Hi, next project: a small electric radio-controlled helicopter for hobby pilots who have outgrown toys. They fly in sports halls and calm gardens, build it from a kit at the kitchen table, and crash it now and then. So a main blade or the tail boom has to be changeable at home with hand tools and no glue. Plan on 4,000 kits a year.

It should weigh no more than 330 g ready to fly, with a main rotor no bigger than 550 mm across, or the halls get nervous. I want 8 minutes of hovering and at least 15% more lift than weight at full throttle. It should shrug off a flat drop from 100 mm. Use the gear we already stock:
- brushed 300-size motor: 24.4 mm can, 30.8 mm long, 2 mm shaft, 4,800 rpm/V, 49 g
- battery: 8.4 V, 700 mAh, 46 x 42 x 20 mm, 86 g
- 6 g servos: 21 x 11.5 x 19 mm, 0.8 kg cm
- four-channel receiver, 7 g, and a single-axis gyro, 6 g
- our own speed controller board: 24 x 27 mm, good for 5 A

The parts we make ourselves should cost under 65 dollars a kit. We're a small plastics shop with a lathe in the corner. Nobody here can cut or drill carbon fibre; we can only buy it cut to length. Drilling after the press has to be simple jig work, because one person does it.

**Design reasoning**

## What the stock gear leaves us

Motor, battery, receiver, gyro and three servos weigh 49 + 86 + 7 + 6 + 18 = 166 g. That leaves 164 g for airframe, rotors, drive, controller board and wiring.

Four channels cover throttle, tail, pitch and roll. Lift must therefore come from rotor speed, with main blades of fixed pitch.

Load cases:
- **Rotor torque:** about 0.11 N m at full throttle (estimate). With the tail rotor 300 mm behind the mast, the balancing thrust is 0.11 / 0.30 = 0.37 N.
- **Blade pull:** a 12.5 g blade centred 130 mm out pulls 0.0125 x 0.13 x 168² = 46 N at 1,600 rpm.
- **Stalled tail servo:** 78 mN m on a 5.5 mm horn gives 14 N along the boom.
- **Drop:** 0.289 x 9.81 x 0.1 = 0.28 J.

## Main choices

| Question | Taken | Alternative | Why it loses |
|---|---|---|---|
| Rotor size | 490 mm | 550 mm, the limit | Needs about 30 mm more boom for the same tail clearance, and the tail is already the heavy end |
| Reduction | 18:1 | 15:1 | Draws about 6 A; the controller stands 5 A |
| Steering | Servos tilt a swashplate that steers paddles on a flybar | Servos pitch the blades directly | The one gyro axis is needed at the tail; the flybar steadies the other two |
| Tail drive | Shaft from the main gear | Second motor at the tail | Needs a second controller and puts a motor 300 mm aft |
| Boom joints | Slit clamps | Glue | The boom must come off at home |
| Head, hub, swashplate | Moulded nylon | Machined aluminium | Several set-ups a piece; the cost aim rules it out |

## Gearing inside 5 A

With about 0.5 ohm in motor, cells and leads, 4.7 A leaves 8.4 - 2.35 = 6.05 V. That is 29,000 rpm at the motor and 1,600 rpm at the rotor. One stage does it: a 10-tooth brass pinion on a 180-tooth acetal gear, module 0.4, 38 mm between centres. The motor has 1 mm of travel in its slots to set the mesh.

The 3 mm steel mast runs in two races 25 mm apart. A 1 mm spring pin drives it from the gear, and another drives the hub. Lift seats the gear's hub against the lower race.

## A tail shaft that must not whirl

A 50-tooth bevel ring on the main gear turns a 10-tooth pinion, so the tail runs at 8,000 rpm. The drive shaft needs flats for its gears and we can't cut carbon, so it is 2 mm aluminium rod. Over the 271 mm between its end races it would whirl at about 3,200 rpm. A third race in a silicone bush at mid-boom halves the span and lifts that to about 13,000 rpm, if the bush holds firmly, which a run at full speed has to show.

Each end race is trapped between the boom's end and a shoulder, in the chassis at the front and the gearbox at the rear. A new boom therefore sets both bevel meshes by itself.

The clamps are bored 7.05 mm for the 7 mm tube and drawn shut by M2 screws. I estimate at least 26 N of grip along the boom at chassis and gearbox, even with the bores 0.1 mm oversize, against 14 N. Nylon creeps, so the grip left after weeks is to be measured; if it nears 14 N, the gearbox needs a second clamp screw.

## Steering through the paddles

A servo at 16 degrees on an 8 mm horn moves its rod 2.2 mm; on a 16 mm arm that tilts the swashplate 8 degrees. Links with equal 9.5 mm arms pass the tilt to the flybar. The paddles then fly the flybar to a new plane, and it rocks the head about the blades' long axis. The head rocks on a 2 mm pin in two races 7.1 mm apart, so rotor torque loads each by only 15 N. The hub's neck stops it at 15 degrees.

At the tail, a servo at 24 degrees moves the pitch slider 2.0 mm each way through a bellcrank. On 8 mm arms this turns the blades from about 0 to 31 degrees.

## Airframe and landing

One nylon moulding carries mast tower, motor plate, boom socket and leg sockets. Four 2 mm carbon legs splay at 35 degrees and act as the springs. The battery hangs between them below two rails, held up by rubber bands, 1.3 mm behind the motor. A clear canopy springs over two cross pegs and rests against silicone sleeves on them.

## Pieces and how they are made

| Pieces | Material | Process and what it asks |
|---|---|---|
| Chassis | PA6-GF30 | Moulded, parted on the middle plane; leg sockets and clamp holes jig-drilled |
| Skids, rail fittings, skid clip, rod guide | PA6-GF30 | Moulded; side cores form the sockets, but the skid clip's slanted one is jig-drilled |
| Hub, head, flybar lever, swashplate rings | PA6-GF30 | Moulded; race seats and pockets on cores; head's blade holes jig-drilled |
| Gearbox, cap, blade holders, pitch ring, bellcrank | PA6-GF30 | Moulded; pivots reamed, threads tapped |
| Main blades | PA6-GF30 | Moulded, parted on the twisted mean surface, fed at the root |
| Paddles, tail blades, links, pitch yoke, bevel pinions | PA6 | Moulded; link sockets strip off their cores; paddles drilled and tapped, mitre gears' gates drilled away |
| Main gear | Acetal | Moulded; bore drilled in a jig that centres on the teeth |
| Mast, anti-rotation bar | Hardened shaft steel | Ground stock, cut; mast cross-drilled |
| Tail shaft; flybar | Stainless 304; spring steel 301 | Cut and flatted; cut and threaded |
| Drive shaft, tail hub, spacer, collars, pegs | Aluminium 6061 | Stock or turned |
| Motor pinion, swash ball, bushes, flybar weights | Brass | Turned; pinion hobbed |
| Canopy halves | PETG | Vacuum-formed, trimmed, drilled |
| Shaft collar, peg sleeves, boom bush, rod sleeve | Silicone | Tube, cut |
| Battery bar; pads | Spruce; foam | Sawn; die-cut |
| Controller | FR4 | Reflow-soldered |

Bought besides the stock gear: carbon boom, legs, rails, tail skid and tail pushrod cut to length, ball races, link balls, threaded rod, pins, shims, screws (the tail hub's set screw with a nylon patch), nuts, washers, inserts, plugs, cable ties, rubber strip and a printed warning plate.

## Building it from the tail forward

1. Put the drive shaft with its middle race into the boom. Add the rear race, gearbox and mitre gear, then skid clip, rod guide and front race.
2. Seat the lower mast race in the chassis. Push the boom into the chassis and the shaft into its front pinion. Level the gearbox and clamp.
3. Fit the tail shaft, grease the mitre gears, close the cap.
4. Fit main gear, mast and upper race, then the motor; set the mesh.
5. Fit the tail rotor and its controls, then legs, rails and skids.
6. Fit servos, swashplate, hub, head, flybar and main blades.
7. Add electronics, warning plate, battery and canopy.

## Check against the brief

| Target | Verdict |
|---|---|
| 330 g | Met: 289 g, or 289 + 14 = 303 g with the nose weight below, which the tests of hover, lift and drop must carry |
| Rotor 550 mm | Met: 491 mm over the blades' corners |
| 8 minutes' hover | To be tested: 0.7 Ah / 3.7 A (estimated) = 11 minutes, 9 on 80% of the charge; the nose weight costs less than a minute |
| 15% spare lift | To be tested: (1,600 / 1,400)² = 1.31, or 1.31 x 289 / 303 = 1.25 with the nose weight |
| 5 A controller | Missed: 4.7 A estimated is a thin margin, to be tested, and a jammed rotor draws 8.4 / 0.5 = 17 A. The motor lead needs a fuse, which the model doesn't have: a trial must find the rating that carries full throttle and the start yet blows before the controller fails, and that settles its body and fixing |
| 100 mm drop | To be tested: legs store an estimated 0.33 J against 0.28 J, or 0.30 J with the nose weight |
| Blade or boom changed without glue | Blade met: one screw and nut per blade. Boom to be tested: clamped, though the tail rotor and gearbox come off first. Thread-locker on the tail hub's set screw would have to be renewed, and that is glue, so the screw has a nylon patch. Its own pull at 8,000 rpm is only 0.00004 x 0.0017 x 838² = 0.05 N; the patch's hold against vibration is to be tested |
| 4,000 a year | Moulds suit it; drilling is jig work, but whether one person keeps up isn't shown: the minutes per kit have to be timed |
| 65 dollars | Not costed, so open: material, press time, drilling and hobbing have to be added up before release; served by fixed pitch, moulded parts and bought-in carbon |

Weak spots I accept, save where I name a test or a change:
- The centre of mass lies about 6 mm behind the mast, because the motor blocks the battery's way forward. Cyclic trim would eat into steering that is already short, so it takes 289 x 6 / 120 = 14 g in the nose, which the model doesn't have yet.
- Motor heat at full throttle is unproven; my estimates are a high 136 °C, and 69 °C for the battery. That burns a hand changing the battery and overheats its cells. The 1.3 mm between them leaves no room for a guard. A printed plate, glued on the battery bar and reaching out behind the battery, therefore tells the pilot to let the motor cool first (it is printed on both faces, because the main gear hides it from above), and the controller must still be set to cut full throttle to short bursts; the wait and the bursts' length are to be tested.
- The bevel pinions are only 0.03 mm tight on their shafts so that they come off. A moulded bore may turn out loose, so the first mouldings must be gauged and the core pins corrected until they grip.
- The transmitter's end points must be set to 16 and 24 degrees, or the controls bind. At 20 degrees, both cyclic rods fully down would tilt the swashplate nearly 16 degrees across the corner and jam its foot against the mast. At 16 the tilt is 12.3 degrees and the gap 3.15 cos 12.3° - 6.05 sin 12.3° - 1.5 = 0.29 mm, less 0.07 mm of play, but steering loses a fifth; whether enough is left is to be tested.
- The gearbox is levelled by eye. Broken legs do need glue.
- The pitch yoke yields at a knock of about 17 N on its end, so its 1.6 mm arms must be thickened, and the battery plug hangs on its leads until a clip for it is drawn.

The fuse, the cost, the timing of the drilling, the changes named here, the tests of hover, lift, current, drop, boom and drive shaft, the heat tests and the test of steering at 16 degrees hold up the release; the patched screw's hold must only be proven before kits ship.

design.py (build123d, millimetres) builds the pieces and their assembly, and ends with product, the parts list, where each made piece names the folder of its shop programs. Its other words: bodies: what moves as one, the first standing still; joins: how the copies of a body hold; joints: a tree, each at 0 in the pose drawn; holds_by: the pair that keeps a setting, or hand, or load; stops: copies that meet at the end of a range; loops: pins that close a linkage; couples: gears, screws, belts and cables; cables: drawn only; order: each copy with the way it comes from, and how far; show: about six seconds of the product at work; along: threaded on before the wire is fixed; in_place: wound, tied or threaded where it sits; yearly: how many are made in a year; spec: the ratings, loads, sizes and flows of such a product; turn: leaves its place by turning. Part 1 of 3:

FILE: design.py
"""Fixed-pitch micro helicopter: nose toward -x, mast on the z axis, main rotor clockwise from above."""
from math import acos, atan2, cos, degrees, pi, radians, sin, tan

from build123d import *


SLIP, GLUE, RUN = 0.05, 0.1, 0.2  # play on the diameter: drilled seats and reamed pivots, moulded or glued seats, running fits
SNUG, CLOSE = 0.03, 0.1  # in the controls: sprung sockets, and bores reamed for a ball or the mast; bores and slots as moulded
FLOAT, DRAFT = 0.1, 0.6  # end play a side; degrees

# Ball races as (bore, outside, width)
MAST_RACE, SWASH_RACE, SLIDER_RACE = (3, 7, 3), (8, 12, 2.5), (4, 7, 2.5)  # 683ZZ, MR128, MR74ZZ
DRIVE_RACE, SMALL_RACE = (2, 7, 3), (2, 5, 2.5)  # MR72ZZ at the boom's ends; MR52ZZ in its middle, in the gearbox and in the rotor hub

# Undercarriage
ROD_D, WIRE_D, SOCKET_D = 2, 1.2, 4
SKID_D, SKID_Y, SKID_Z, SKID_BEND_X, SKID_END_X, SKID_BEND_R, SKID_BEND = 3, 52, 2.1, -56, 47, 12, 50
LEG_XS, LEG_ANGLE, LEG_FOOT, LEG_L, LEG_MOUTH, RAIL_AT = (-51, 40), 35, 1, 85, 77, 63.5  # the last four run along the leg
RAIL_SET, FITTING_L = 2.2, 7
RAIL_Y, RAIL_Z = SKID_Y - RAIL_AT * sin(radians(LEG_ANGLE)), SKID_Z + RAIL_AT * cos(radians(LEG_ANGLE))

# Chassis
DECK_Z, DECK_W, WEB, KEEL_Z = 86, 10, 2, 79.3
TOWER_D, TOWER_Z0, TOWER_Z1 = 9.6, 78, 106
BOOM_D, BOOM_BORE, BOOM_Z, SLEEVE_D, SOCKET_END_X = 7, 6.2, 80, 9, 56
SHOULDER_X, BOX_SHOULDER, SHOULDER_BORE = 19, 7, 5.6  # the boom holds a race against a shoulder in chassis and gearbox, which sets both bevel meshes
CLAMP_BORE, SLIT_W, SLIT_Z = BOOM_D + SLIP, 1.2, -1.5  # socket, gearbox and skid clip are slit on the far side, and screws draw them shut on the boom
LUG_Y, LUG_R, LUG_H, LUG_Z, CLAMP_SCREW_L = 7, 2.6, 8.1, -4.8, 8  # from the boom's axis; the screw's head bears at LUG_Z
PLATE_Z, PLATE_T, MOTOR_SCREW_Y, MOTOR_BOSS_D, SPOT_Z, SPOT_D = 63.5, 2, 8.5, 7.5, 65.2, 5.6
MESH_SET = 1  # the motor slides by so much in its slots, to set the mesh
GUIDE_Y, GUIDE_D, GUIDE_Z, GUIDE_L = 20, 1.5, 97, 34  # anti-rotation bar, outside the ring links' sweep
PEGS = {"front": (-73, 80, 48), "rear": (-27, 81.5, 56)}  # x, z, length
PEG_STOP_YS, PEG_STOP_L = (21.1, 24.7), 3  # silicone sleeves that the canopy's sides lie against

# Gears: 18 to 1 down to the main rotor (hover 1400 rpm at 3.7 A, full throttle 1600 rpm at 4.7 A), 1 to 5 up to the tail rotor
MODULE, GEAR_TEETH, PINION_TEETH, SHIFT, BACKLASH = 0.4, 180, 10, 0.4, 0.08
GEAR_Z, GEAR_W, GEAR_HUB_Z, GEAR_PIN_Z, SPOKES = 68.5, 3, 64, 66.2, 8
PINION_Z, PINION_W = 67.5, 5
MOTOR_X = -MODULE * (GEAR_TEETH + PINION_TEETH) / 2
BEVEL_MODULE, CROWN_TEETH, BEVEL_TEETH, CROWN_R = 0.6, 50, 10, (12, 15)
MITRE_TEETH, MITRE_D, MITRE_A, MITRE_L = 12, 7.8, (2.4, 4), BOX_SHOULDER - FLOAT  # lengths from the cones' apex
SHAFT_D, FLAT = 2, 0.7
NIP, LEAD_IN = 0.03, 0.3  # the bevel pinions and the tail shaft's races are a light press fit, so that they come off again

# Mast, swashplate and head
AZIMUTH = 15
MAST_D, MAST_Z, MAST_L, PIN_D, PIN_L, DRIVE_PIN_L = 3, 63, 77.5, 1, 6, 14
COLLAR_D, COLLAR_BORE, COLLAR_L = 6, 2.5, 8  # silicone tube, stretched onto the mast
SHIM = 0.3  # the lower one sets the bevel ring's mesh
SWASH_Z, SWASH_DROP, SWASH_ARM, SWASH_BALL_D, SWASH_BALL_L, DRIVE_R, FORK_ROOM = 124.5, 5.5, 16, 6, 4.8, 7, 2.2
KEEPER, KEEPER_Z = (7, 0.5, 5), 1.7  # a shim ring shuts the swash ball in; the ball slides on the mast, and the ring links set its height
BALL_D, NECK_D, EYE_D, EYE_T, LINK_D, LINK_L, LINK_SEAT = 3, 1.4, 5.2, 1.6, 3.2, 12, 6
SNAP = 0.12  # the mouths of the links' sockets are so much narrower than the ball
HUB_Z, HUB_PIN_Z, HUB_D, BARREL_D, BARREL_L, ROCK = 132.5, 136, 6.6, 7.4, 9.6, 15
PIVOT_D, PIVOT_L = 2, 26  # on the blades' axis, shut in between their roots
HEAD_DROP, HEAD_H, HEAD_L, HEAD_W, TURRET_W, BEAM_D = 3.5, 8.5, 14, 11.5, 10, 4.6
BLADE_Z, ROOT_R, ROOT_D, ROOT_T, JAW_T, ROTOR_R = 144, 17, 6.8, 2.7, 1.5, 245
ROOT_PITCH, TIP_PITCH = 15, 9
FLYBAR_Z, FLYBAR_D, FLYBAR_L, LEVER_ARM, LEVER_END, LEVER_SCREW_Y = 152, 1.6, 180, 9.5, 17, 9
PADDLE_R, PADDLE_SPAN, WEIGHT_D, WEIGHT_L, STOP_L, SET_SCREW_L, LEVER_SCREW_L = 82, 44, 6, 6, 4, 2, 4

# Tail
TAIL_X, TAIL_Y, TAIL_R, TAIL_PITCH = 300, -28, 52, 15
BOOM_X = SHOULDER_X + DRIVE_RACE[2]
BOOM_L = TAIL_X - BOX_SHOULDER - DRIVE_RACE[2] - BOOM_X
BOX_D, BOX_BORE, BOX_RIM, BOX_SLEEVE_L, FAR_RACE_Y, LIP = 13.6, 11.6, -5.8, 20, 4.5, 0.8
EAR_Z, EAR_D, EAR_L, CAP_T, CAP_SCREW_D = 9, 4, 5, 1, 1.6  # two screws hold the gearbox's cap
TAIL_HUB_D, TAIL_HUB_L, HOLDER_T, HOLDER_ARM, PAD_Z, PAD_T, TAIL_ROOT_R, TAIL_BLADE_T = 6, 9, 2.6, 8, 2.2, 1.5, 13, 1.2
YOKE_L, YOKE_NOSE, RING_ARM, CRANK_ARM, CRANK_REACH, CRANK_T, CRANK_HUB_L = 10.7, 3.5, 7.2, 9.5, 10.5, 2.2, 4
BUSH_D, FLANGE_D, FLANGE_T = 3, 4, 0.4  # bellcrank and blade holders turn on brass bushes that their screws clamp
SLIDER_Y = TAIL_Y + HOLDER_ARM * sin(radians(TAIL_PITCH)) + YOKE_L
CLIP_X, TAIL_SKID_ANGLE, TAIL_SKID_SEAT, TAIL_SKID_L, ROD_GUIDE_X = 275, 42, 7.5, 86, 181

# Servos of 6 g, radio and battery
SERVO_L, SERVO_W, SERVO_H, SERVO_NOSE, HORN_Z, HORN_T, HORN_ARMS, STUD_H, STUD_L = 21, 11.5, 19, 5, 6, 1.5, (5.5, 8), 3, 3.2
SERVO_Z, ROLL_SERVO_X, ROLL_SERVO_Y, TAIL_SERVO_X, TAIL_SERVO_Z, TIE_XS = DECK_Z + SERVO_W / 2, 10.5, -10, 52, 77, (19.5, 45.5)
TAIL_SERVO_Y = -(DECK_W + SERVO_W) / 2
CELL_D, PACK_L, PACK_X, PACK_TOP, BAR_T, BAND_XS = 10.5, 46, -1.5, RAIL_Z - ROD_D / 2, 3, (-7, 5)  # seven AAA cells
MOTOR_D, MOTOR_L = 24.4, 30.8  # 300 size
RECEIVER, RADIO_X, RADIO_Z, FOAM = (21, 25, 7), -59, 84.5, (12, 16, 5)
PLUG_YS, PLUG_L, PIN_PITCH = (0, 2.6, 5.2, 7.8), 14, 2.54  # JR servo plugs, on the receiver's rear edge
GYRO = (16, 20, 11)  # on foam, across the keel from the receiver
BOARD_W, BOARD_H, BOARD_T, BOARD_Z = 24, 27, 1, 57.5
BOARD_PADS = {"J1": [(9.3, -11), (4.7, -11)], "J2": [(-9.3, -11), (-4.7, -11)], "J3": [(10.3, 0), (10.3, 3.6), (10.3, 7.2)]}  # battery, motor, receiver

# Canopy sections as (x, bottom, top, half width), and its rear edge as (x, z)
CANOPY_ROWS = [(-121.5, 58.5, 62.5, 1.5), (-120.5, 54.5, 67, 4.5), (-117.5, 51, 72.5, 8), (-112, 47, 79, 11.5), (-104, 43, 87, 15),
               (-94, 39.5, 95.5, 18), (-82, 36.5, 103.5, 20.5), (-68, 34.5, 111, 23), (-54, 34, 116.5, 24.5), (-40, 34, 119.5, 25),
               (-26, 35, 120, 25), (-12, 37, 118, 24.5)]
CANOPY_EDGE = [(-27, 130), (-27, 110), (-14, 94), (-19, 78), (-34, 67), (-57, 54), (-57, 25)]
CANOPY_WALL, CANOPY_SHEET, CANOPY_FLANGE = 0.4, 0.5, 1.8

CUT, BASE = Mode.SUBTRACT, (Align.CENTER, Align.CENTER, Align.MIN)


# ---------------------------------------------------------------- features
def post(d, a, b, mode=Mode.ADD, end_d=None):
    """A round boss, or a hole, from point a to point b."""
    way = Vector(b) - Vector(a)
    at = Plane(a, z_dir=way)
    add(Solid.make_cone(d / 2, end_d / 2, way.length, at) if end_d else Solid.make_cylinder(d / 2, way.length, at), mode=mode)


def block(xs, ys, zs, mode=Mode.ADD):
    add(Solid.make_box(xs[1] - xs[0], ys[1] - ys[0], zs[1] - zs[0], Plane((xs[0], ys[0], zs[0]))), mode=mode)


def turned(*profile):
    """A solid of revolution about z through points (radius, z)."""
    return Solid.revolve(Face(Wire.make_polygon([(r, 0, z) for r, z in profile])), 360, Axis.Z)


def link_ball(root, centre, root_d=2.4):
    """A moulded ball on a tapered stem."""
    post(root_d, root, centre, end_d=NECK_D)
    add(Solid.make_sphere(BALL_D / 2, Plane(centre, z_dir=Vector(centre) - Vector(root))))


def link_socket(centre):
    with Locations(centre):
        Sphere((BALL_D + SNUG) / 2, mode=CUT)
        Cylinder((BALL_D - SNAP) / 2, EYE_T, mode=CUT)


def polar(r, angle, z=0):
    return Vector(r * cos(angle), r * sin(angle), z)


def half_tooth(r, pitch_r, thickness, pressure):
    """Half the angle that an involute tooth spans at radius r."""
    roll = acos(min(1, pitch_r * cos(pressure) / r))
    return thickness / 2 / pitch_r + tan(pressure) - pressure - tan(roll) + roll


def toothed(teeth, flank, z=0):
    """A gear's outline from one flank's points (radius, half angle), root first; a tooth lies on +x."""
    edges, step = [], 2 * pi / teeth
    for k in range(teeth):
        up, down = ([polar(r, k * step + side * a, z) for r, a in flank] for side in (-1, 1))
        edges += [Edge.make_spline(up), Edge.make_line(up[-1], down[-1]), Edge.make_spline(down[::-1]),
                  Edge.make_line(down[0], polar(flank[0][0], (k + 1) * step - flank[0][1], z))]
    return Wire(edges)


def spur_outline(teeth, shift, backlash=0):
    r, pressure = MODULE * teeth / 2, radians(20)
    thickness = MODULE * (pi / 2 + 2 * shift * tan(pressure)) - backlash
    radii = [r + MODULE * (shift + h) for h in (-1.25, -0.7, -0.1, 0.45, 1)]
    return Face(toothed(teeth, [(q, half_tooth(q, r, thickness, pressure)) for q in radii]))


def bevel_cone(teeth, mate, near, far):
    """Stub bevel teeth of 25 degrees that run toward an apex at the origin, between two depths below it."""
    cone, r = atan2(teeth, mate), BEVEL_MODULE * teeth / 2
    back_r, heights = r / cos(cone), [BEVEL_MODULE * h for h in (-1.1, -0.6, -0.1, 0.35, 0.8)]
    flank = [((r + h * cos(cone)) / (r / tan(cone) - h * sin(cone)),
              half_tooth(back_r + h, back_r, BEVEL_MODULE * pi / 2 - BACKLASH, radians(25)) / cos(cone)) for h in heights]
    return Solid.make_loft([toothed(teeth, [(slope * depth, a) for slope, a in flank], -depth) for depth in (near, far)], ruled=True)


def clamp_lug():
    with BuildPart() as lug:
        with BuildSketch() as plan:
            Polygon((-LUG_R - 0.4, 0), (LUG_R + 0.4, 0), (LUG_R, LUG_Y + LUG_R), (-LUG_R, LUG_Y + LUG_R), align=None)
            fillet(plan.vertices().group_by(Axis.Y)[-1], LUG_R - 0.2)
        extrude(amount=LUG_H, both=True, taper=DRAFT)
        with BuildSketch(Plane.XZ), Locations((0, LUG_Z + LUG_H / 2)):
            Rectangle(4 * LUG_R, LUG_H)
        extrude(amount=-2 * LUG_Y, taper=DRAFT, mode=Mode.INTERSECT)
    return lug.part


def clamp_slit(mouth, length):
    with BuildPart() as slit:
        with BuildSketch(Plane.XZ), Locations((length / 2, SLIT_Z)):
            SlotCenterToCenter(length, SLIT_W)
        extrude(amount=-LUG_Y - LUG_R - 1, taper=-DRAFT)
    return mouth * slit.part


def clamp_seats(mouth, _, xs):
    """Under the screws' heads; z points out of the lug."""
    return [mouth * Pos(x, LUG_Y, LUG_Z + LUG_Y * tan(radians(DRAFT))) * Rot(180, 0, 0) for x in xs]


def boom_clamp(mouth, length, xs, drilled):
    """A slit of this length, and a lug for a screw at each of xs; both run along x from the sleeve's mouth."""
    add([mouth * Pos(x, 0, 0) * clamp_lug() for x in xs])
    add(clamp_slit(mouth, length), mode=CUT)
    for seat in clamp_seats(mouth, length, xs) * drilled:
        for d, depth in ((2 + RUN, SLIT_Z - LUG_Z), (2, LUG_H)):  # clear as far as the slit, M2 beyond it
            post(d, (seat * Pos(0, 0, 0.1)).position, (seat * Pos(0, 0, -depth)).position, CUT)


def make_rod(d, length, bore=0):
    with BuildPart() as rod:
        Cylinder(d / 2, length, align=BASE)
        if bore:
            Hole(bore / 2)
    return rod.part


# ---------------------------------------------------------------- airframe
def on_leg(along, out=0):
    """(y, z) of a point along the far leg, so far outside its axis."""
    a = radians(LEG_ANGLE)
    return SKID_Y - along * sin(a) + out * cos(a), SKID_Z + along * cos(a) + out * sin(a)


def leg_block(x):
    corner, top = on_leg(LEG_MOUTH, SOCKET_D / 2), on_leg(LEG_FOOT + LEG_L + 4, SOCKET_D / 2)
    foot = (corner[0] - (corner[1] - PLATE_Z) / tan(radians(LEG_ANGLE)), PLATE_Z)
    with BuildPart() as part:
        with BuildSketch(Plane.XZ), Locations((x, BOOM_Z - 10)):
            Rectangle(SOCKET_D, 20)
        extrude(amount=12, both=True, taper=DRAFT)
        with BuildSketch(Plane.YZ):
            Polygon(foot, corner, top, *[(-y, z) for y, z in (top, corner, foot)], align=None)
        extrude(amount=60, both=True, mode=Mode.INTERSECT)
    return part.part


def motor_slots(top=GEAR_Z):
    """Room for the motor's boss, and for its two screws with their washers."""
    screws = (-MOTOR_SCREW_Y, MOTOR_SCREW_Y)
    with BuildPart() as slots:
        for d, ys, z0, z1 in ((MOTOR_BOSS_D + RUN, [0], PLATE_Z, PLATE_Z + PLATE_T), (2 + 2 * RUN, screws, PLATE_Z, top), (SPOT_D, screws, SPOT_Z, top)):
            with BuildSketch(Plane.XY.offset(z0)), Locations(*[(MOTOR_X, y) for y in ys]):
                SlotCenterToCenter(MESH_SET, d)
            extrude(amount=z1 - z0)
    return slots.part


def motor_plate():
    with BuildPart() as plate:
        with BuildSketch(Plane.XZ), Locations((MOTOR_X, PLATE_Z)):
            Rectangle(30, 2 * PLATE_T)
        extrude(amount=14, both=True, taper=DRAFT)
        with BuildSketch(Plane.XY.offset(PLATE_Z)) as plan, Locations((MOTOR_X, 0)):
            Polygon((-13, -5), (0, -14.5), (9, -3), (9, 3), (0, 14.5), (-13, 5), align=None)
            fillet(plan.vertices().filter_by_position(Axis.X, MOTOR_X - 1, 0), 4)
        extrude(amount=2 * PLATE_T, mode=Mode.INTERSECT)
        add(motor_slots(), mode=CUT)
    return plate.part


def tower_bore():
    seat, land, w = (MAST_RACE[1] + GLUE) / 2, MAST_RACE[1] / 2 - 0.6, MAST_RACE[2]
    return turned((0, TOWER_Z0), (seat, TOWER_Z0), (seat, TOWER_Z0 + w), (land, TOWER_Z0 + w), (land - 0.3, TOWER_Z1 - w),
                  (seat, TOWER_Z1 - w), (seat, TOWER_Z1), (0, TOWER_Z1))


def pinion_room():
    with BuildPart() as room:
        with BuildSketch(Plane.XY.offset(BOOM_Z - 6)), Locations((SHOULDER_X - 5.8, 0)):
            Rectangle(9.6, DECK_W - 1.8)
        extrude(amount=10.2, taper=DRAFT)
    return room.part


SOCKET_CLAMP = (Pos(SOCKET_END_X, 0, BOOM_Z) * Rot(0, 180, 0), SOCKET_END_X - BOOM_X, (3.5, 22.5))  # screwed from above


def make_chassis(drilled=True):
    with BuildPart() as chassis:
        with BuildSketch(Plane.XZ):  # deck, and the boom socket behind the mast
            Polygon((LEG_XS[0], DECK_Z), (LEG_XS[0], DECK_Z - WEB), (1, DECK_Z - WEB), (1, KEEL_Z), (SHOULDER_X - 2, KEEL_Z),
                    (SHOULDER_X - 2, BOOM_Z - 5), (SOCKET_END_X, BOOM_Z - 5), (SOCKET_END_X, DECK_Z), align=None)
        extrude(amount=DECK_W / 2, both=True, taper=DRAFT)
        with BuildSketch(Plane.XZ):  # keel and radio plate
            Polygon((0, KEEL_Z), (0, DECK_Z - 1), (-32, DECK_Z - 1), (-32, 104), (-52, 104), (-67, 94), (-73, 82), (-73, 77), (-66, 72),
                    (LEG_XS[0], 72), (LEG_XS[0], PLATE_Z + 1), (-46, PLATE_Z + 1), (-43, KEEL_Z), align=None)
        extrude(amount=WEB / 2, both=True)
        post(TOWER_D, (0, 0, TOWER_Z0), (0, 0, TOWER_Z1))
        with BuildSketch(Plane.XZ), Locations((0, GUIDE_Z + 3)):  # arm for the anti-rotation bar
            Rectangle(4, 8)
        extrude(amount=-GUIDE_Y - 2, taper=DRAFT)
        add([motor_plate(), *map(leg_block, LEG_XS)])
        for x, z, _ in PEGS.values():
            post(5, (x, -3, z), (x, 3, z))
            post(ROD_D + GLUE, (x, -3, z), (x, 3, z), CUT)
        add([tower_bore(), pinion_room()], mode=CUT)
        boom_clamp(*SOCKET_CLAMP, drilled)
        post(CLAMP_BORE, (SHOULDER_X, 0, BOOM_Z), (SOCKET_END_X, 0, BOOM_Z), CUT)
        post(SHOULDER_BORE, (SHOULDER_X - 3, 0, BOOM_Z), (SHOULDER_X, 0, BOOM_Z), CUT)
        post(GUIDE_D + GLUE, (0, GUIDE_Y, GUIDE_Z), (0, GUIDE_Y, TOWER_Z1), CUT)
        for x, mouth, floor in LEG_HOLES * drilled:
            post(ROD_D + GLUE, (x, *mouth), (x, *floor), CUT)
    return chassis.part


LEG_HOLES = [(x, *[(side * y, z) for y, z in (on_leg(LEG_MOUTH), on_leg(LEG_FOOT + LEG_L))]) for x in LEG_XS for side in (-1, 1)]
SKID_SOCKET_H = 6


def make_skid():
    with BuildPart() as skid:
        with BuildLine(Plane.XZ):
            Line((SKID_END_X, 0), (SKID_BEND_X, 0))
            JernArc((SKID_BEND_X, 0), (-1, 0), SKID_BEND_R, -SKID_BEND)
        with BuildSketch(Plane.YZ.offset(SKID_END_X)):
            Circle(SKID_D / 2)
        sweep()
        for x in LEG_XS:
            post(2 * SKID_Z, (x - 2.5, 0, 0), (x + 2.5, 0, 0))
            post(SOCKET_D - 0.2, (x, 0, 0), (x, 0, SKID_SOCKET_H))
            post(ROD_D + GLUE, (x, 0, LEG_FOOT), (x, 0, SKID_SOCKET_H), CUT)
    return skid.part


def make_rail_fitting():
    with BuildPart() as fitting:
        Cylinder(SOCKET_D / 2, FITTING_L)
        post(SOCKET_D - 0.3, (0, 0, 0), (FITTING_L, 0, 0))
        Hole((ROD_D + GLUE) / 2)
        post(ROD_D + GLUE, (RAIL_SET, 0, 0), (FITTING_L, 0, 0), CUT)
    return fitting.part


BAR_L, BAR_W = 38, round(2 * RAIL_Y - ROD_D - GLUE, 1)
WARNING, WARNING_X = (24, BAR_W, 1), 20  # a plate printed on both faces, on the bar, from the rear band to behind the battery, clear of the rail fittings


def make_battery_bar():
    with BuildPart() as bar:
        Box(BAR_L, BAR_W, BAR_T, align=BASE)
    return bar.part


def canopy_dome(grow, hand):
    """The canopy's inside, grown by so much; y is the height in flight, z points out to the side."""
    sections = []
    for x, low, high, half in CANOPY_ROWS:
        x, low, high = x + grow * (x + 50) / 72, low + grow * (low - 76) / 43, high + grow * (high - 76) / 43
        half *= 1 + grow / 25
        at = Plane((x, hand * (low + high) / 2, -0.08 * half), x_dir=(0, 1, 0), z_dir=(1, 0, 0))
        sections.append(Wire([Edge.make_ellipse((high - low) / 2, 1.08 * half, at)]))
    return Solid.make_loft(sections)

def canopy_outline(hand):
    """The trim line: round the flange, then along the rear edge."""
    rim = [(x + CANOPY_FLANGE * (x + 50) / 72, z + CANOPY_FLANGE * (z - 76) / 43) for x, z in
           [(r[0], r[1]) for r in CANOPY_ROWS[:0:-1]] + [(CANOPY_ROWS[0][0] - 0.2, 60.5)] + [(r[0], r[2]) for r in CANOPY_ROWS[1:]]]
    with BuildSketch() as outline:
        with BuildLine():
            edge = Spline(*[(x, hand * z) for x, z in rim])
            Line(edge @ 1, edge @ 0)
        make_face()
        with BuildSketch(mode=Mode.INTERSECT) as keep:
            Polygon(*[(x, hand * z) for x, z in [(-130, 25), *CANOPY_EDGE[::-1], (-130, 130)][::hand]], align=None)
            fillet(keep.vertices(), 6)
    return outline.face()


def make_canopy(hand):
    outline = canopy_outline(hand)
    with BuildPart() as canopy:
        add(canopy_dome(CANOPY_WALL, hand))
        block((-140, 0), (-140, 140), (0, CANOPY_SHEET))
        add(canopy_dome(0, hand), mode=CUT)
        extrude(outline, amount=30, dir=(0, 0, 1), mode=Mode.INTERSECT)
        for x, z, _ in PEGS.values():
            post(ROD_D + GLUE, (x, hand * z, 5), (x, hand * z, 30), CUT)
    return canopy.part


def make_canopy_left():
    return make_canopy(1)


def make_canopy_right():
    return make_canopy(-1)


TAIL_SKID_WAY = Vector(cos(radians(TAIL_SKID_ANGLE)), 0, -sin(radians(TAIL_SKID_ANGLE)))
CLIP_FORE, CLIP_AFT, CLIP_MOUTH = 8.5, 4.5, 15  # its ring, ahead of and behind the skid's axis; the skid's socket
CLIP_CLAMP = (Pos(-CLIP_FORE, 0, 0), CLIP_FORE + CLIP_AFT, (5.5,))

def make_skid_clip(drilled=True):
    with BuildPart() as clip:
        post(SLEEVE_D, (-CLIP_FORE, 0, 0), (CLIP_AFT, 0, 0))
        post(SKID_D + 2, TAIL_SKID_WAY * 2, TAIL_SKID_WAY * CLIP_MOUTH)
        with BuildSketch(Plane.XZ):  # ears for a fin
            with Locations((-2.2, 6)):
                SlotOverall(6, 2.4, rotation=125)
            with Locations((3, 6.2)):
                SlotOverall(5.5, 3, rotation=70)
        extrude(amount=1.2, both=True)
        boom_clamp(*CLIP_CLAMP, drilled)
        post(CLAMP_BORE, (-CLIP_FORE, 0, 0), (CLIP_MOUTH, 0, 0), CUT)
        if drilled:
            post(SKID_D + GLUE, TAIL_SKID_WAY * TAIL_SKID_SEAT, TAIL_SKID_WAY * CLIP_MOUTH, CUT)
    return clip.part


ROD_GUIDE_L, ROD_GUIDE_ARM, ROD_GUIDE_EYE, ROD_GUIDE_T = 20, 10.6, 2.2, 2
ROD_GUIDE_BORE = BOOM_D - 0.2  # slit on the far side, the sleeve springs on the boom


def make_rod_guide():
    with BuildPart() as guide:
        post(BOOM_D + 1.7, (0, 0, 0), (ROD_GUIDE_L, 0, 0))
        post(ROD_GUIDE_EYE + 2, (0, 0, -ROD_GUIDE_ARM), (ROD_GUIDE_T, 0, -ROD_GUIDE_ARM))
        block((0, ROD_GUIDE_T), (-1, 1), (-ROD_GUIDE_ARM, 0))
        post(ROD_GUIDE_BORE, (0, 0, 0), (ROD_GUIDE_L, 0, 0), CUT)
        block((0, ROD_GUIDE_L), (0, BOOM_D), (-SLIT_W / 2, SLIT_W / 2), CUT)
        post(ROD_GUIDE_EYE, (0, 0, -ROD_GUIDE_ARM), (ROD_GUIDE_T, 0, -ROD_GUIDE_ARM), CUT)
    return guide.part


def make_foam_pad():
    with BuildPart() as pad:
        with BuildSketch():
            RectangleRounded(*FOAM[:2], 1)
        extrude(amount=FOAM[2])
    return pad.part


def make_controller():
    with BuildPart() as board:
        Box(BOARD_W, BOARD_H, BOARD_T, align=BASE)
    return board.part


# ---------------------------------------------------------------- drive
def make_main_gear(drilled=True):
    """The origin is the apex of the bevel ring, on the boom's axis."""
    low, foot, top, web = GEAR_Z - BOOM_Z, GEAR_HUB_Z - BOOM_Z, TOWER_Z0 - SHIM - BOOM_Z, 2
    inner, outer, rim = *CROWN_R, MODULE * GEAR_TEETH / 2 - 3
    with BuildPart() as ring:
        add(bevel_cone(CROWN_TEETH, BEVEL_TEETH, 1.5, 4))
        add(turned((inner, -4), (outer, -4), (outer, -1), (inner, -1)), mode=Mode.INTERSECT)
    with BuildPart() as gear:
        extrude(Pos(0, 0, low) * spur_outline(GEAR_TEETH, -SHIFT, BACKLASH), amount=GEAR_W, dir=(0, 0, 1))
        Hole(rim, 2 * -foot)
        with BuildSketch(Plane.XY.offset(low)), PolarLocations((inner + rim) / 2 + 1, SPOKES, -AZIMUTH):
            Rectangle(rim - inner, 3)
        extrude(amount=web)
        add(turned((0, foot), (3.2, foot), (3.3, low), (outer + 0.3, low), (outer, -4), (inner, -4),
                   (inner - 0.2, low + web), (3.2, low + web), (3, top - 0.5), (2.1, top - 0.5), (2.1, top), (0, top)))
        add(ring.part)
        post(MAST_D - 0.7, (0, 0, foot), (0, 0, top), CUT, MAST_D - 0.35)  # as cored
        post(PIN_D, (-4, 0, GEAR_PIN_Z - BOOM_Z), (4, 0, GEAR_PIN_Z - BOOM_Z), CUT)
        if drilled:
            Hole((MAST_D + SLIP) / 2, 2 * -foot)
    return gear.part


def make_motor_pinion():
    with BuildPart() as pinion:
        extrude(spur_outline(PINION_TEETH, SHIFT), amount=PINION_W, dir=(0, 0, 1))
        Hole(SHAFT_D / 2, PINION_W)
    return pinion.part


def make_main_shaft():
    with BuildPart() as shaft:
        Cylinder(MAST_D / 2, MAST_L, align=BASE)
        for z in (GEAR_PIN_Z, HUB_PIN_Z):
            post(PIN_D, (-MAST_D, 0, z - MAST_Z), (MAST_D, 0, z - MAST_Z), CUT)
    return shaft.part


def flatted_bore(play, depth, turn=0):
    """A bore down z that keys on a shaft's flat, which faces +x and is turned from there"""
    with BuildPart() as bore:
        with BuildSketch():
            Circle((SHAFT_D + play) / 2)
            split(bisect_by=Plane.YZ.offset(FLAT + play / 2), keep=Keep.BOTTOM)
        extrude(amount=-depth)
    return bore.part.rotate(Axis.Z, turn)


def bevel_pinion(teeth, mate, near, far, length, tip_d):
    """The origin is the apex; the hub's end bears on a race's inner ring."""
    with BuildPart() as pinion:
        add(bevel_cone(teeth, mate, near, far))
        Cylinder(tip_d / 2, 2 * length, mode=Mode.INTERSECT)
        add(turned((0, -far), (2.2, -far), (2.1, 0.5 - length), (1.6, 0.5 - length), (1.6, -length), (0, -length)))
        add(flatted_bore(-NIP, length), mode=CUT)
        chamfer(pinion.faces().sort_by(Axis.Z)[0].inner_wires()[0].edges(), LEAD_IN)
    return pinion.part


def make_front_pinion():
    return bevel_pinion(BEVEL_TEETH, CROWN_TEETH, *CROWN_R, SHOULDER_X - FLOAT, BOOM_D - 0.2)


GATE_X = 1.3  # the bevel pinions are fed beside the bore's flat
GATE_POCKET = (1.2, 0.3)  # diameter, depth: the mitre gear's gate is drilled away below the face that bears on the race


def make_mitre_gear(drilled=True):
    with BuildPart() as gear:
        add(bevel_pinion(MITRE_TEETH, MITRE_TEETH, *MITRE_A, MITRE_L, MITRE_D))
        if drilled:
            d, depth = GATE_POCKET
            add(turned((0, 0), (d / 2, 0), (d / 2, depth), (0, depth + 0.3 * d)).translate((GATE_X, 0, -MITRE_L)), mode=CUT)
    return gear.part


DRIVE_SHAFT_L = TAIL_X - MITRE_A[0] - CROWN_R[0]
DRIVE_FLATS = [(0, SHOULDER_X - CROWN_R[0] + 0.5), (DRIVE_SHAFT_L - BOX_SHOULDER + MITRE_A[0] - 0.5, DRIVE_SHAFT_L)]  # with room for the boom's tolerance
TAIL_END_Y = FAR_RACE_Y + SMALL_RACE[2]
TAIL_SHAFT_L = TAIL_END_Y - TAIL_Y + TAIL_HUB_D / 2  # it ends flush with the hub
TAIL_FLATS = [(0, TAIL_END_Y + MITRE_L), (TAIL_END_Y + 10, TAIL_SHAFT_L)]  # for the gear; for the yoke and the hub's set screw


def flatted_shaft(length, flats):
    with BuildPart() as shaft:  # along x, flats on top
        post(SHAFT_D, (0, 0, 0), (length, 0, 0))
        for span in flats:
            block(span, (-SHAFT_D, SHAFT_D), (FLAT, SHAFT_D), CUT)
    return shaft.part


def make_drive_shaft():
    return flatted_shaft(DRIVE_SHAFT_L, DRIVE_FLATS)


def make_tail_shaft():
    return flatted_shaft(TAIL_SHAFT_L, TAIL_FLATS)


# ---------------------------------------------------------------- swashplate and rotor head
def make_swash_ball():
    with BuildPart() as ball:
        Sphere(SWASH_BALL_D / 2)
        Box(SWASH_BALL_D + 1, SWASH_BALL_D + 1, SWASH_BALL_L, mode=Mode.INTERSECT)
        Hole((MAST_D + SNUG) / 2, SWASH_BALL_D)
    return ball.part


def guide_fork(bead_r, start, end):
    """A slotted tube along y, in which a bead on an upright pin slides"""
    with BuildPart() as fork:
        post(BALL_D + 1.9, (0, start, 0), (0, end, 0))
        post(BALL_D + RUN, (0, bead_r - FORK_ROOM, 0), (0, end, 0), CUT)
        block((-1.3, 1.3), (bead_r - FORK_ROOM, end), (-3, 3), CUT)
    return fork.part


SWASH_THROAT = 2.2  # the narrowest place under the ball


def make_swash_upper():
    seat, shoulder, top = (SWASH_RACE[0] - GLUE) / 2, SWASH_RACE[2] / 2 - SWASH_DROP, KEEPER_Z + KEEPER[1]
    foot, socket, recess = shoulder - 1.8, (SWASH_BALL_D + CLOSE) / 2, (KEEPER[0] + GLUE) / 2
    with BuildPart() as ring:
        add(turned((socket + 0.1, foot), (seat, foot), (seat, shoulder), (4.5, shoulder), (4.6, 0), (4.5, top), (recess, top), (recess, KEEPER_Z),
                   (socket, KEEPER_Z), (socket, 0), (2.4, 0), (2.4, -SWASH_THROAT)))
        Sphere(socket, arc_size2=0, align=(Align.CENTER, Align.CENTER, Align.MAX), mode=CUT)
        for side in (-1, 1):
            link_ball((side * 4, 0, 0), (side * LEVER_ARM, 0, 0))
        add(guide_fork(DRIVE_R, 3.8, DRIVE_R + 2).rotate(Axis.Z, 180))
    return ring.part


def make_swash_lower():
    seat, half = (SWASH_RACE[1] + GLUE) / 2, SWASH_RACE[2] / 2
    with BuildPart() as ring:
        for way in (Vector(-1, 0, 0), Vector(0, -1, 0)):
            link_ball(way * (seat + 0.5), way * SWASH_ARM)
        with BuildSketch(Plane.YZ):  # arm, cranked up to the level of the centre ball
            heel, neck = GUIDE_Y - FORK_ROOM, GUIDE_Y - FORK_ROOM - 1.5
            Polygon((seat + 0.5, -0.9), (heel - 0.2, -0.9), (heel - 0.1, SWASH_DROP), (neck - 0.1, SWASH_DROP), (neck - 0.2, 0.9), (seat + 0.5, 0.9), align=None)
        extrude(amount=2, both=True, taper=DRAFT)
        add(guide_fork(GUIDE_Y, neck, GUIDE_Y + 2.5).translate((0, 0, SWASH_DROP)))
        add(turned((seat - 0.5, -half - 1), (seat + 1.5, -half - 1), (seat + 1.5, half), (seat, half), (seat, -half), (seat - 0.5, -half)))
    return ring.part


def make_ball_link():
    with BuildPart() as link:
        Cylinder(EYE_D / 2, EYE_T)
        post(EYE_T - 0.1, (2, 0, 0), (5, 0, 0), end_d=LINK_D)
        post(LINK_D, (5, 0, 0), (LINK_L, 0, 0))
        link_socket((0, 0, 0))
        post(WIRE_D + GLUE, (LINK_SEAT, 0, 0), (LINK_L, 0, 0), CUT)
    return link.part


def make_ring_link():
    length = FLYBAR_Z - SWASH_Z
    with BuildPart() as link:
        with BuildSketch():
            with Locations((0, 0), (length, 0)):
                Circle(EYE_D / 2)
            with Locations((length / 2, 0)):
                RectangleRounded(length - 2.4, 11.6, 4.2)
                RectangleRounded(length - 5.6, 8.4, 2.6, mode=CUT)
        extrude(amount=EYE_T / 2, both=True)
        link_socket((0, 0, 0))
        link_socket((length, 0, 0))
    return link.part


HUB_LUG_H = 4


def make_hub():
    """The origin is on the underside; x runs along the blades."""
    pivot, half, seat = BLADE_Z - HUB_Z, BARREL_L / 2, (SMALL_RACE[1] + GLUE) / 2
    with BuildPart() as hub:
        Cylinder(HUB_D / 2, pivot, align=BASE)
        for side in (-1, 1):  # barrel for the two races that the head rocks on
            post(BARREL_D, (0, 0, pivot), (side * half, 0, pivot), end_d=BARREL_D - 0.2)
        for side in (-1, 1):
            post(2 * seat, (side * (half - SMALL_RACE[2]), 0, pivot), (side * half, 0, pivot), CUT)
        post(2 * seat - 0.9, (-half, 0, pivot), (half, 0, pivot), CUT)
        with BuildSketch(), Locations((0, -DRIVE_R / 2)):
            SlotCenterToCenter(DRIVE_R, 3.8, rotation=90)
        extrude(amount=HUB_LUG_H)
        post(MAST_D + GLUE, (0, 0, 0), (0, 0, MAST_Z + MAST_L - HUB_Z), CUT)
        post(GUIDE_D + GLUE, (0, -DRIVE_R, 0), (0, -DRIVE_R, HUB_LUG_H), CUT)
        post(PIN_D, (-4, 0, HUB_PIN_Z - HUB_Z), (4, 0, HUB_PIN_Z - HUB_Z), CUT)
    return hub.part


def head_pocket():
    """Its mouth meets the hub's neck at the end of the rocking."""
    with BuildPart() as pocket:
        with BuildSketch(Plane.XY.offset(-HEAD_DROP)):
            Rectangle(BARREL_L + 2 * SHIM + RUN, (HUB_D + 2 * HEAD_DROP * sin(radians(ROCK))) / cos(radians(ROCK)))
        extrude(amount=HEAD_DROP + BARREL_D / 2 + 0.25, taper=DRAFT)
    return pocket.part


def make_head(drilled=True):
    """The origin is on the rocking axis, which is the blades' own."""
    flybar, jaws = FLYBAR_Z - BLADE_Z, ROOT_T + 2 * JAW_T
    with BuildPart() as head:
        with BuildSketch(Plane.XZ) as side, Locations((0, HEAD_H / 2 - HEAD_DROP)):
            Rectangle(HEAD_L, HEAD_H)
            fillet(side.vertices().group_by(Axis.Y)[-1], 2)
        extrude(amount=HEAD_W / 2, both=True, taper=DRAFT)
        with BuildSketch(Plane.XZ) as turret:  # the flybar turns in it
            Polygon((-4.5, HEAD_H - HEAD_DROP - 0.5), (4.5, HEAD_H - HEAD_DROP - 0.5), (2, flybar + 2), (-2, flybar + 2), align=None)
            fillet(turret.vertices().group_by(Axis.Y)[-1], 1.5)
        extrude(amount=TURRET_W / 2, both=True, taper=DRAFT)
        post(BEAM_D, (4 - ROOT_R, 0, 0), (ROOT_R - 4, 0, 0))
        with BuildSketch(), GridLocations(2 * ROOT_R - 2.6, 1, 2, 1):
            SlotOverall(8.6, 6)
        extrude(amount=jaws / 2, both=True)
        with Locations((ROOT_R, 0, 0), (-ROOT_R, 0, 0)):
            Box(ROOT_D + 0.6, 8, ROOT_T, mode=CUT)
            if drilled:
                Cylinder((2 + GLUE) / 2, jaws, mode=CUT)
        add(head_pocket(), mode=CUT)
        post(PIVOT_D + CLOSE, (-ROOT_R, 0, 0), (ROOT_R, 0, 0), CUT)
        post(FLYBAR_D + CLOSE, (0, -HEAD_W, flybar), (0, HEAD_W, flybar), CUT)
    return head.part


LEVER_BOSS_H = FLYBAR_D / 2 + LEVER_SCREW_L
INSERT_D, INSERT_L = 3, 3  # heat-set brass inserts M2 take the lever's set screws


def make_flybar_lever():
    with BuildPart() as lever:
        with BuildSketch() as plan:
            Polygon((6.8, -6), (6.8, 6), (1.2, 14), (-1.2, 14), (-6.8, 6), (-6.8, -6), (-1.2, -14), (1.2, -14), align=None)
            fillet(plan.vertices().filter_by_position(Axis.Y, -7, 7), 3)
        extrude(amount=1.3, both=True)
        post(4, (0, -LEVER_END, 0), (0, LEVER_END, 0))
        for side in (-1, 1):
            link_ball((side * 6, 0, 0), (side * LEVER_ARM, 0, 0))
            top = (0, side * LEVER_SCREW_Y, LEVER_BOSS_H)
            post(2 * INSERT_D + 0.2, (0, side * LEVER_SCREW_Y, 0), top, end_d=2 * INSERT_D)
            post(INSERT_D, (0, side * LEVER_SCREW_Y, LEVER_BOSS_H - INSERT_L - 0.5), top, CUT)
            post(2 + RUN, (0, side * LEVER_SCREW_Y, 0), top, CUT)
        Box(10.4, TURRET_W + RUN, 6, mode=CUT)
        post(FLYBAR_D + GLUE, (0, -LEVER_END, 0), (0, LEVER_END, 0), CUT)
    return lever.part


def flybar_ring(length):
    with BuildPart() as ring:
        Cylinder(WEIGHT_D / 2, length)
        chamfer(ring.edges().filter_by(GeomType.CIRCLE), 0.3)
        Hole((FLYBAR_D + SLIP) / 2, length)
        post(2, (0, 0, 0), (WEIGHT_D, 0, 0), CUT)  # M2
    return ring.part


def make_flybar_collar():
    return flybar_ring(STOP_L)


def make_flybar_weight():
    return flybar_ring(WEIGHT_L)


PADDLE_SEAT = FLYBAR_L / 2 - PADDLE_R  # M1.6: the paddle screws on, and locks against the weight
THREAD_L, PADDLE_DRILL = PADDLE_SEAT + 1, (1.25, PADDLE_SEAT + 2.5)


def make_paddle(drilled=True):
    """Span along x, leading edge toward -y."""
    with BuildPart() as paddle:
        for x, nose, chord, thick in ((0, -7, 29, 3.8), (PADDLE_SPAN - 5, -6.5, 28, 3), (PADDLE_SPAN, -3, 24, 2)):
            with BuildSketch(Plane.YZ.offset(x)):
                with BuildLine():
                    for side in (-1, 1):
                        Spline((nose, 0), (nose + 0.27 * chord, side * thick / 2), (nose + chord, side * 0.4), tangents=((0, side), (1, -0.08 * side)),
                               tangent_scalars=(0.6, 1))
                    Line((nose + chord, -0.4), (nose + chord, 0.4))
                make_face()
        loft(ruled=True)
        for d, depth in [(FLYBAR_D, THREAD_L), PADDLE_DRILL] * drilled:
            post(d, (0, 0, 0), (depth, 0, 0), CUT)
    return paddle.part


BLADE_ENDS = ((-12, ROOT_PITCH, 110), (ROTOR_R - ROOT_R + 8, TIP_PITCH, 70))  # x, pitch, radius of the camber
NECK_L, SPAR = 4, ((14, (-5.5, 1, 7.5), 1.6), (70, (-4, 2, 8), 0.3))  # x, three places along the chord, half thickness at the middle one


def blade_mean(x, y):
    """The height of the main blade's mean surface."""
    root, tip = (-y * tan(radians(pitch)) - y * y / (2 * radius) + y * 5 / radius for _, pitch, radius in BLADE_ENDS)
    return root + (tip - root) * (x - BLADE_ENDS[0][0]) / (BLADE_ENDS[1][0] - BLADE_ENDS[0][0])


def blade_section(x, lows, highs, curve):
    with BuildSketch(Plane.YZ.offset(x)) as section:
        with BuildLine():
            curve(*lows)
            curve(*highs)
            Line(lows[0], highs[0])
            Line(lows[-1], highs[-1])
        make_face()
    return section.sketch


def blade_skin(below, above, belly=0.0):
    """The twisted, cambered sheet that the main blade is cut from, between two heights over its mean surface."""
    ys = (-22, 5, 36)
    return loft([blade_section(x, [(y, blade_mean(x, y) + below) for y in ys],
                               [(y, blade_mean(x, y) + above + belly * (y == 5)) for y in ys], ThreePointArc) for x, _, _ in BLADE_ENDS], mode=Mode.PRIVATE)


def blade_spar():
    """The root's full section runs out into the skin"""
    sections = [blade_section(NECK_L, *[[(y * ROOT_D / 2, side * ROOT_T / 2) for y in (-1, 1)] for side in (-1, 1)], Line)]
    for x, ys, half in SPAR:
        sections.append(blade_section(x, *[[(y, blade_mean(x, y) + side * (half if y == ys[1] else 0.2)) for y in ys] for side in (-1, 1)], ThreePointArc))
    return loft(sections, ruled=True, mode=Mode.PRIVATE)


def make_main_blade():
    """The origin is the root screw; span along x, leading edge toward -y."""
    tip = ROTOR_R - ROOT_R
    with BuildPart() as blade:
        add(blade_skin(-0.45, 0.3, 0.6))
        with BuildSketch() as plan:
            Polygon((NECK_L, -3), (22, -13), (tip, -9), (tip, 15), (28, 29), (NECK_L, 3), align=None)
            for corner, radius in (((22, -13), 25), ((tip, -9), 14), ((28, 29), 8)):
                fillet(plan.vertices().sort_by_distance((*corner, 0))[0], radius)
        extrude(amount=20, both=True, mode=Mode.INTERSECT)
        add(blade_spar())
        with BuildSketch():
            Circle(ROOT_D / 2)
            Rectangle(NECK_L, ROOT_D, align=(Align.MIN, Align.CENTER))
        extrude(amount=ROOT_T / 2, both=True)
        Hole(1.05, ROOT_T)
    return blade.part


# ---------------------------------------------------------------- tail
NEAR_RACE_Y, SMALL_SEAT, SMALL_LAND = -BOX_SHOULDER, (SMALL_RACE[1] - NIP) / 2, SMALL_RACE[1] / 2 - 0.4
BOX_FAR = TAIL_END_Y + LIP
CRANK_BOSS_H = RING_ARM - CRANK_T / 2 - FLOAT / 2
BOX_CLAMP = (Pos(-BOX_SLEEVE_L, 0, 0), BOX_SLEEVE_L - BOX_SHOULDER, (6,))


def gearbox_room():
    return Rot(-90, 0, 0) * turned((0, BOX_RIM), (BOX_BORE / 2, BOX_RIM), (BOX_BORE / 2, BOX_RIM + 2), (BOX_BORE / 2 - 0.1, 2.5), (4.4, FAR_RACE_Y),
                                   (SMALL_SEAT, FAR_RACE_Y), (SMALL_SEAT, TAIL_END_Y), (SMALL_LAND, TAIL_END_Y), (SMALL_LAND, BOX_FAR), (0, BOX_FAR))

def gearbox_ears():
    with BuildPart() as ears:
        with BuildSketch(Plane.XZ.offset(-BOX_RIM)):
            SlotCenterToCenter(2 * EAR_Z, EAR_D, rotation=90)
        extrude(amount=-EAR_L)
    return ears.part


def make_gearbox(drilled=True):
    """The origin is where the two shafts cross; the gears go in from the rotor's side."""
    with BuildPart() as box:
        add(Rot(-90, 0, 0) * turned((0, BOX_RIM), (BOX_D / 2, BOX_RIM), (BOX_D / 2, 3), (4.9, FAR_RACE_Y + 1), (3.6, FAR_RACE_Y + 1), (3.6, BOX_FAR), (0, BOX_FAR)))
        post(SLEEVE_D, (-BOX_SLEEVE_L, 0, 0), (0, 0, 0))
        boom_clamp(*BOX_CLAMP, drilled)
        add(gearbox_ears())
        with Locations(Pos(CLIP_X - TAIL_X, 0, 0) * Rot(0, TAIL_SKID_ANGLE, 0)):  # the sleeve slants clear of the tail skid's socket
            Box(2 * CLIP_MOUTH, SLEEVE_D, SKID_D + 2.4, mode=CUT)
        block((-CRANK_ARM - 1.5, -CRANK_ARM + 1.5), (SLIDER_Y, 0), (-1.5, 1.5))  # bellcrank bracket
        with Locations((-CRANK_ARM, SLIDER_Y, 0)):
            add(turned((0, 1.5), (2.4, 1.5), (2.4, 0), (2.2, -CRANK_BOSS_H), (0, -CRANK_BOSS_H)))
        if drilled:
            post(2, (-CRANK_ARM, SLIDER_Y, 2), (-CRANK_ARM, SLIDER_Y, -RING_ARM), CUT)  # M2
            for z in (-EAR_Z, EAR_Z):
                post(CAP_SCREW_D, (0, BOX_RIM, z), (0, BOX_RIM + EAR_L, z), CUT)  # M1.6
        add(gearbox_room(), mode=CUT)
        post(CLAMP_BORE, (-BOX_SLEEVE_L, 0, 0), (-BOX_SHOULDER, 0, 0), CUT)
        post(SHOULDER_BORE, (-BOX_SHOULDER, 0, 0), (0, 0, 0), CUT)
    return box.part


CAP_SEAT = BOX_RIM - NEAR_RACE_Y + SMALL_RACE[2]

def make_gearbox_cap():
    """The origin is on the gearbox's rim; z points to the rotor."""
    plug, mouth = (BOX_BORE - GLUE) / 2, CAP_SEAT - SMALL_RACE[2]
    with BuildPart() as cap:
        add(turned((plug - 0.9, -1.5), (plug, -1.5), (plug, 0), (BOX_D / 2, 0), (BOX_D / 2, CAP_T), (3.7, mouth + 1.3), (3.6, CAP_SEAT + LIP), (SMALL_LAND, CAP_SEAT + LIP),
                   (SMALL_LAND, CAP_SEAT), (SMALL_SEAT, CAP_SEAT), (SMALL_SEAT, mouth), (plug - 1, 0.3)))
        with BuildSketch():
            SlotCenterToCenter(2 * EAR_Z, EAR_D, rotation=90)
            Circle(plug, mode=CUT)
            with GridLocations(1, 2 * EAR_Z, 1, 2):
                Circle((CAP_SCREW_D + RUN) / 2, mode=CUT)
        extrude(amount=CAP_T)
    return cap.part


def make_tail_hub():
    with BuildPart() as hub:
        Cylinder(TAIL_HUB_D / 2, TAIL_HUB_L)
        Hole(1, TAIL_HUB_L)  # M2
        post(SHAFT_D + SLIP, (-TAIL_HUB_D, 0, 0), (TAIL_HUB_D, 0, 0), CUT)
        post(2, (0, 0, 0), (0, TAIL_HUB_D, 0), CUT)  # M2 set screw, on the shaft's flat
    return hub.part


HOLDER_X, HOLDER_PIN_D, HOLDER_BUSH_L = (TAIL_HUB_L + FLOAT) / 2, 1.5, HOLDER_T + FLOAT + FLANGE_T
CORED = 0.4  # under size, where a bore is drilled and reamed


def make_blade_holder(drilled=True):
    """The origin is the hub's centre; it pivots about x."""
    with BuildPart() as holder:
        with BuildSketch(Plane.YZ.offset(HOLDER_X)):
            Polygon((-2.8, 0), (-1.8, -2.6), (1.8, -2.6), (HOLDER_ARM + 1.4, -1.3), (HOLDER_ARM + 1.5, 0), (HOLDER_ARM + 1.4, 1.3),
                    (2.2, PAD_Z), (2.2, PAD_Z + PAD_T), (-2.2, PAD_Z + PAD_T), align=None)
        extrude(amount=HOLDER_T)
        with BuildSketch(Plane.XY.offset(PAD_Z)):
            with Locations((TAIL_ROOT_R, 0)):
                Circle(2.2)
            with Locations(((HOLDER_X + TAIL_ROOT_R) / 2, 0)):
                Rectangle(TAIL_ROOT_R - HOLDER_X, 4.4)
            with Locations((TAIL_ROOT_R, 0)):
                Circle(0.85, mode=CUT)
        extrude(amount=PAD_T)
        post(2.4, (HOLDER_X, HOLDER_ARM, 0), (1, HOLDER_ARM, 0))
        post(HOLDER_PIN_D, (1, HOLDER_ARM, 0), (-2, HOLDER_ARM, 0))
        post(BUSH_D if drilled else BUSH_D - CORED, (HOLDER_X, 0, 0), (HOLDER_X + HOLDER_T, 0, 0), CUT)
    return holder.part


def make_holder_bush():
    """The origin is under the screw's head; the greased flange takes the blade's pull."""
    with BuildPart() as bush:
        Cylinder(FLANGE_D / 2, FLANGE_T, align=BASE)
        Cylinder((BUSH_D - SLIP) / 2, HOLDER_BUSH_L, align=BASE)
        Hole((SHAFT_D + GLUE) / 2)
    return bush.part


def make_tail_blade():
    """The origin is the root screw; span along x, leading edge toward -y."""
    tip, half = TAIL_R - TAIL_ROOT_R, TAIL_BLADE_T / 2
    with BuildPart() as blade:
        with BuildSketch(Plane.YZ.offset(-5)):
            with BuildLine():
                for side in (-1, 1):
                    Line((-2.6, side * half), (2.6, side * half))
                    TangentArc((-2.6, side * half), (-7, side * 0.35), tangent=(-1, 0))
                    TangentArc((2.6, side * half), (13, side * 0.35), tangent=(1, 0))
                Line((-7, -0.35), (-7, 0.35))
                Line((13, -0.35), (13, 0.35))
            make_face()
        extrude(amount=tip + 10)
        with BuildSketch() as plan:
            Polygon((-2.6, -2.4), (6, -6.5), (tip, -5), (tip, 9.5), (9, 12.5), (5.5, 6), (-2.6, 2.4), align=None)
            fillet(plan.vertices(), 1.5)
            Circle(0.85, mode=CUT)
        extrude(amount=2, both=True, mode=Mode.INTERSECT)
    return blade.part


def make_pitch_yoke():
    """The origin lies between the two slots; the shaft runs along z, and its flat turns the yoke with the rotor."""
    seat, shoulder = (SLIDER_RACE[0] - GLUE) / 2, SLIDER_RACE[2] / 2 - YOKE_L
    end = shoulder - SLIDER_RACE[2] - 1  # a long bore, so that the bellcrank's push doesn't cock it
    with BuildPart() as yoke:
        with BuildSketch(Plane.YZ) as arms:
            outer, inner = HOLDER_ARM + 2.2, HOLDER_ARM - 3.4
            Polygon((0, -7), (2, -7), (outer, -2.2), (outer, 2), (inner, 2), (inner, -2), (1.8, -YOKE_NOSE), (0, -YOKE_NOSE), align=None)
            fillet(arms.vertices().group_by(Axis.Y)[-1], 1.5)
            with Locations((HOLDER_ARM - 0.65, 0)):
                SlotCenterToCenter(1.6, HOLDER_PIN_D + CLOSE, mode=CUT)
            mirror(about=Plane.YZ)
        extrude(amount=0.8, both=True)
        add(turned((0, end), (seat, end), (seat, shoulder), (2.4, shoulder), (2.4, -YOKE_NOSE), (0, -YOKE_NOSE)))
        add(flatted_bore(CLOSE, 2 * YOKE_L, 90), mode=CUT)
    return yoke.part


def make_pitch_ring():
    seat, half = (SLIDER_RACE[1] + GLUE) / 2, SLIDER_RACE[2] / 2
    with BuildPart() as ring:
        link_ball((0, -seat - 0.5, 0), (0, -RING_ARM, 0), 2)
        add(turned((seat - 0.4, -half - 0.8), (seat + 1.2, -half - 0.8), (seat + 1.2, half), (seat, half), (seat, -half), (seat - 0.4, -half)))
    return ring.part


SPACER_L, CRANK_BUSH_L = FAR_RACE_Y + MITRE_A[0] - FLOAT, CRANK_HUB_L + FLOAT


def make_bush(length):
    return make_rod(BUSH_D - SLIP, length, SHAFT_D + GLUE)


CRANK_BORES = ((0, BUSH_D), (CRANK_ARM, BALL_D + SNUG))  # x, diameter: for its bush, and for the pitch ring's ball


def make_bellcrank(drilled=True):
    with BuildPart() as crank:
        with BuildSketch():
            with Locations((0, 0), (CRANK_ARM, 0)):
                Circle(2.7)
            Polygon((0, -1.5), (CRANK_ARM, -1.5), (CRANK_ARM, 1.5), (4, 1.5), (1.5, 4), (1.5, CRANK_REACH - 3), (-1.5, CRANK_REACH - 3), (-1.5, 0), align=None)
        extrude(amount=CRANK_T / 2, both=True)
        post(5, (0, 0, 0), (0, 0, CRANK_T / 2 - CRANK_HUB_L))
        link_ball((0, CRANK_REACH - 3.3, 0), (0, CRANK_REACH, 0), CRANK_T - 0.1)
        for x, d in CRANK_BORES:
            post(d if drilled else d - CORED, (x, 0, -CRANK_HUB_L), (x, 0, CRANK_T), CUT)
    return crank.part


# ---------------------------------------------------------------- bought parts
def make_inner_race(bore, outside, width):
    return make_rod(bore + 0.32 * (outside - bore), width, bore)


def make_outer_race(bore, outside, width):
    inner, shield = (bore + 0.32 * (outside - bore)) / 2 + 0.03, outside / 2 - 0.16 * (outside - bore)
    with BuildPart() as race:
        add(turned((inner, 0.2), (shield, 0.2), (shield, 0), (outside / 2, 0), (outside / 2, width), (shield, width), (shield, width - 0.2), (inner, width - 0.2)))
    return race.part
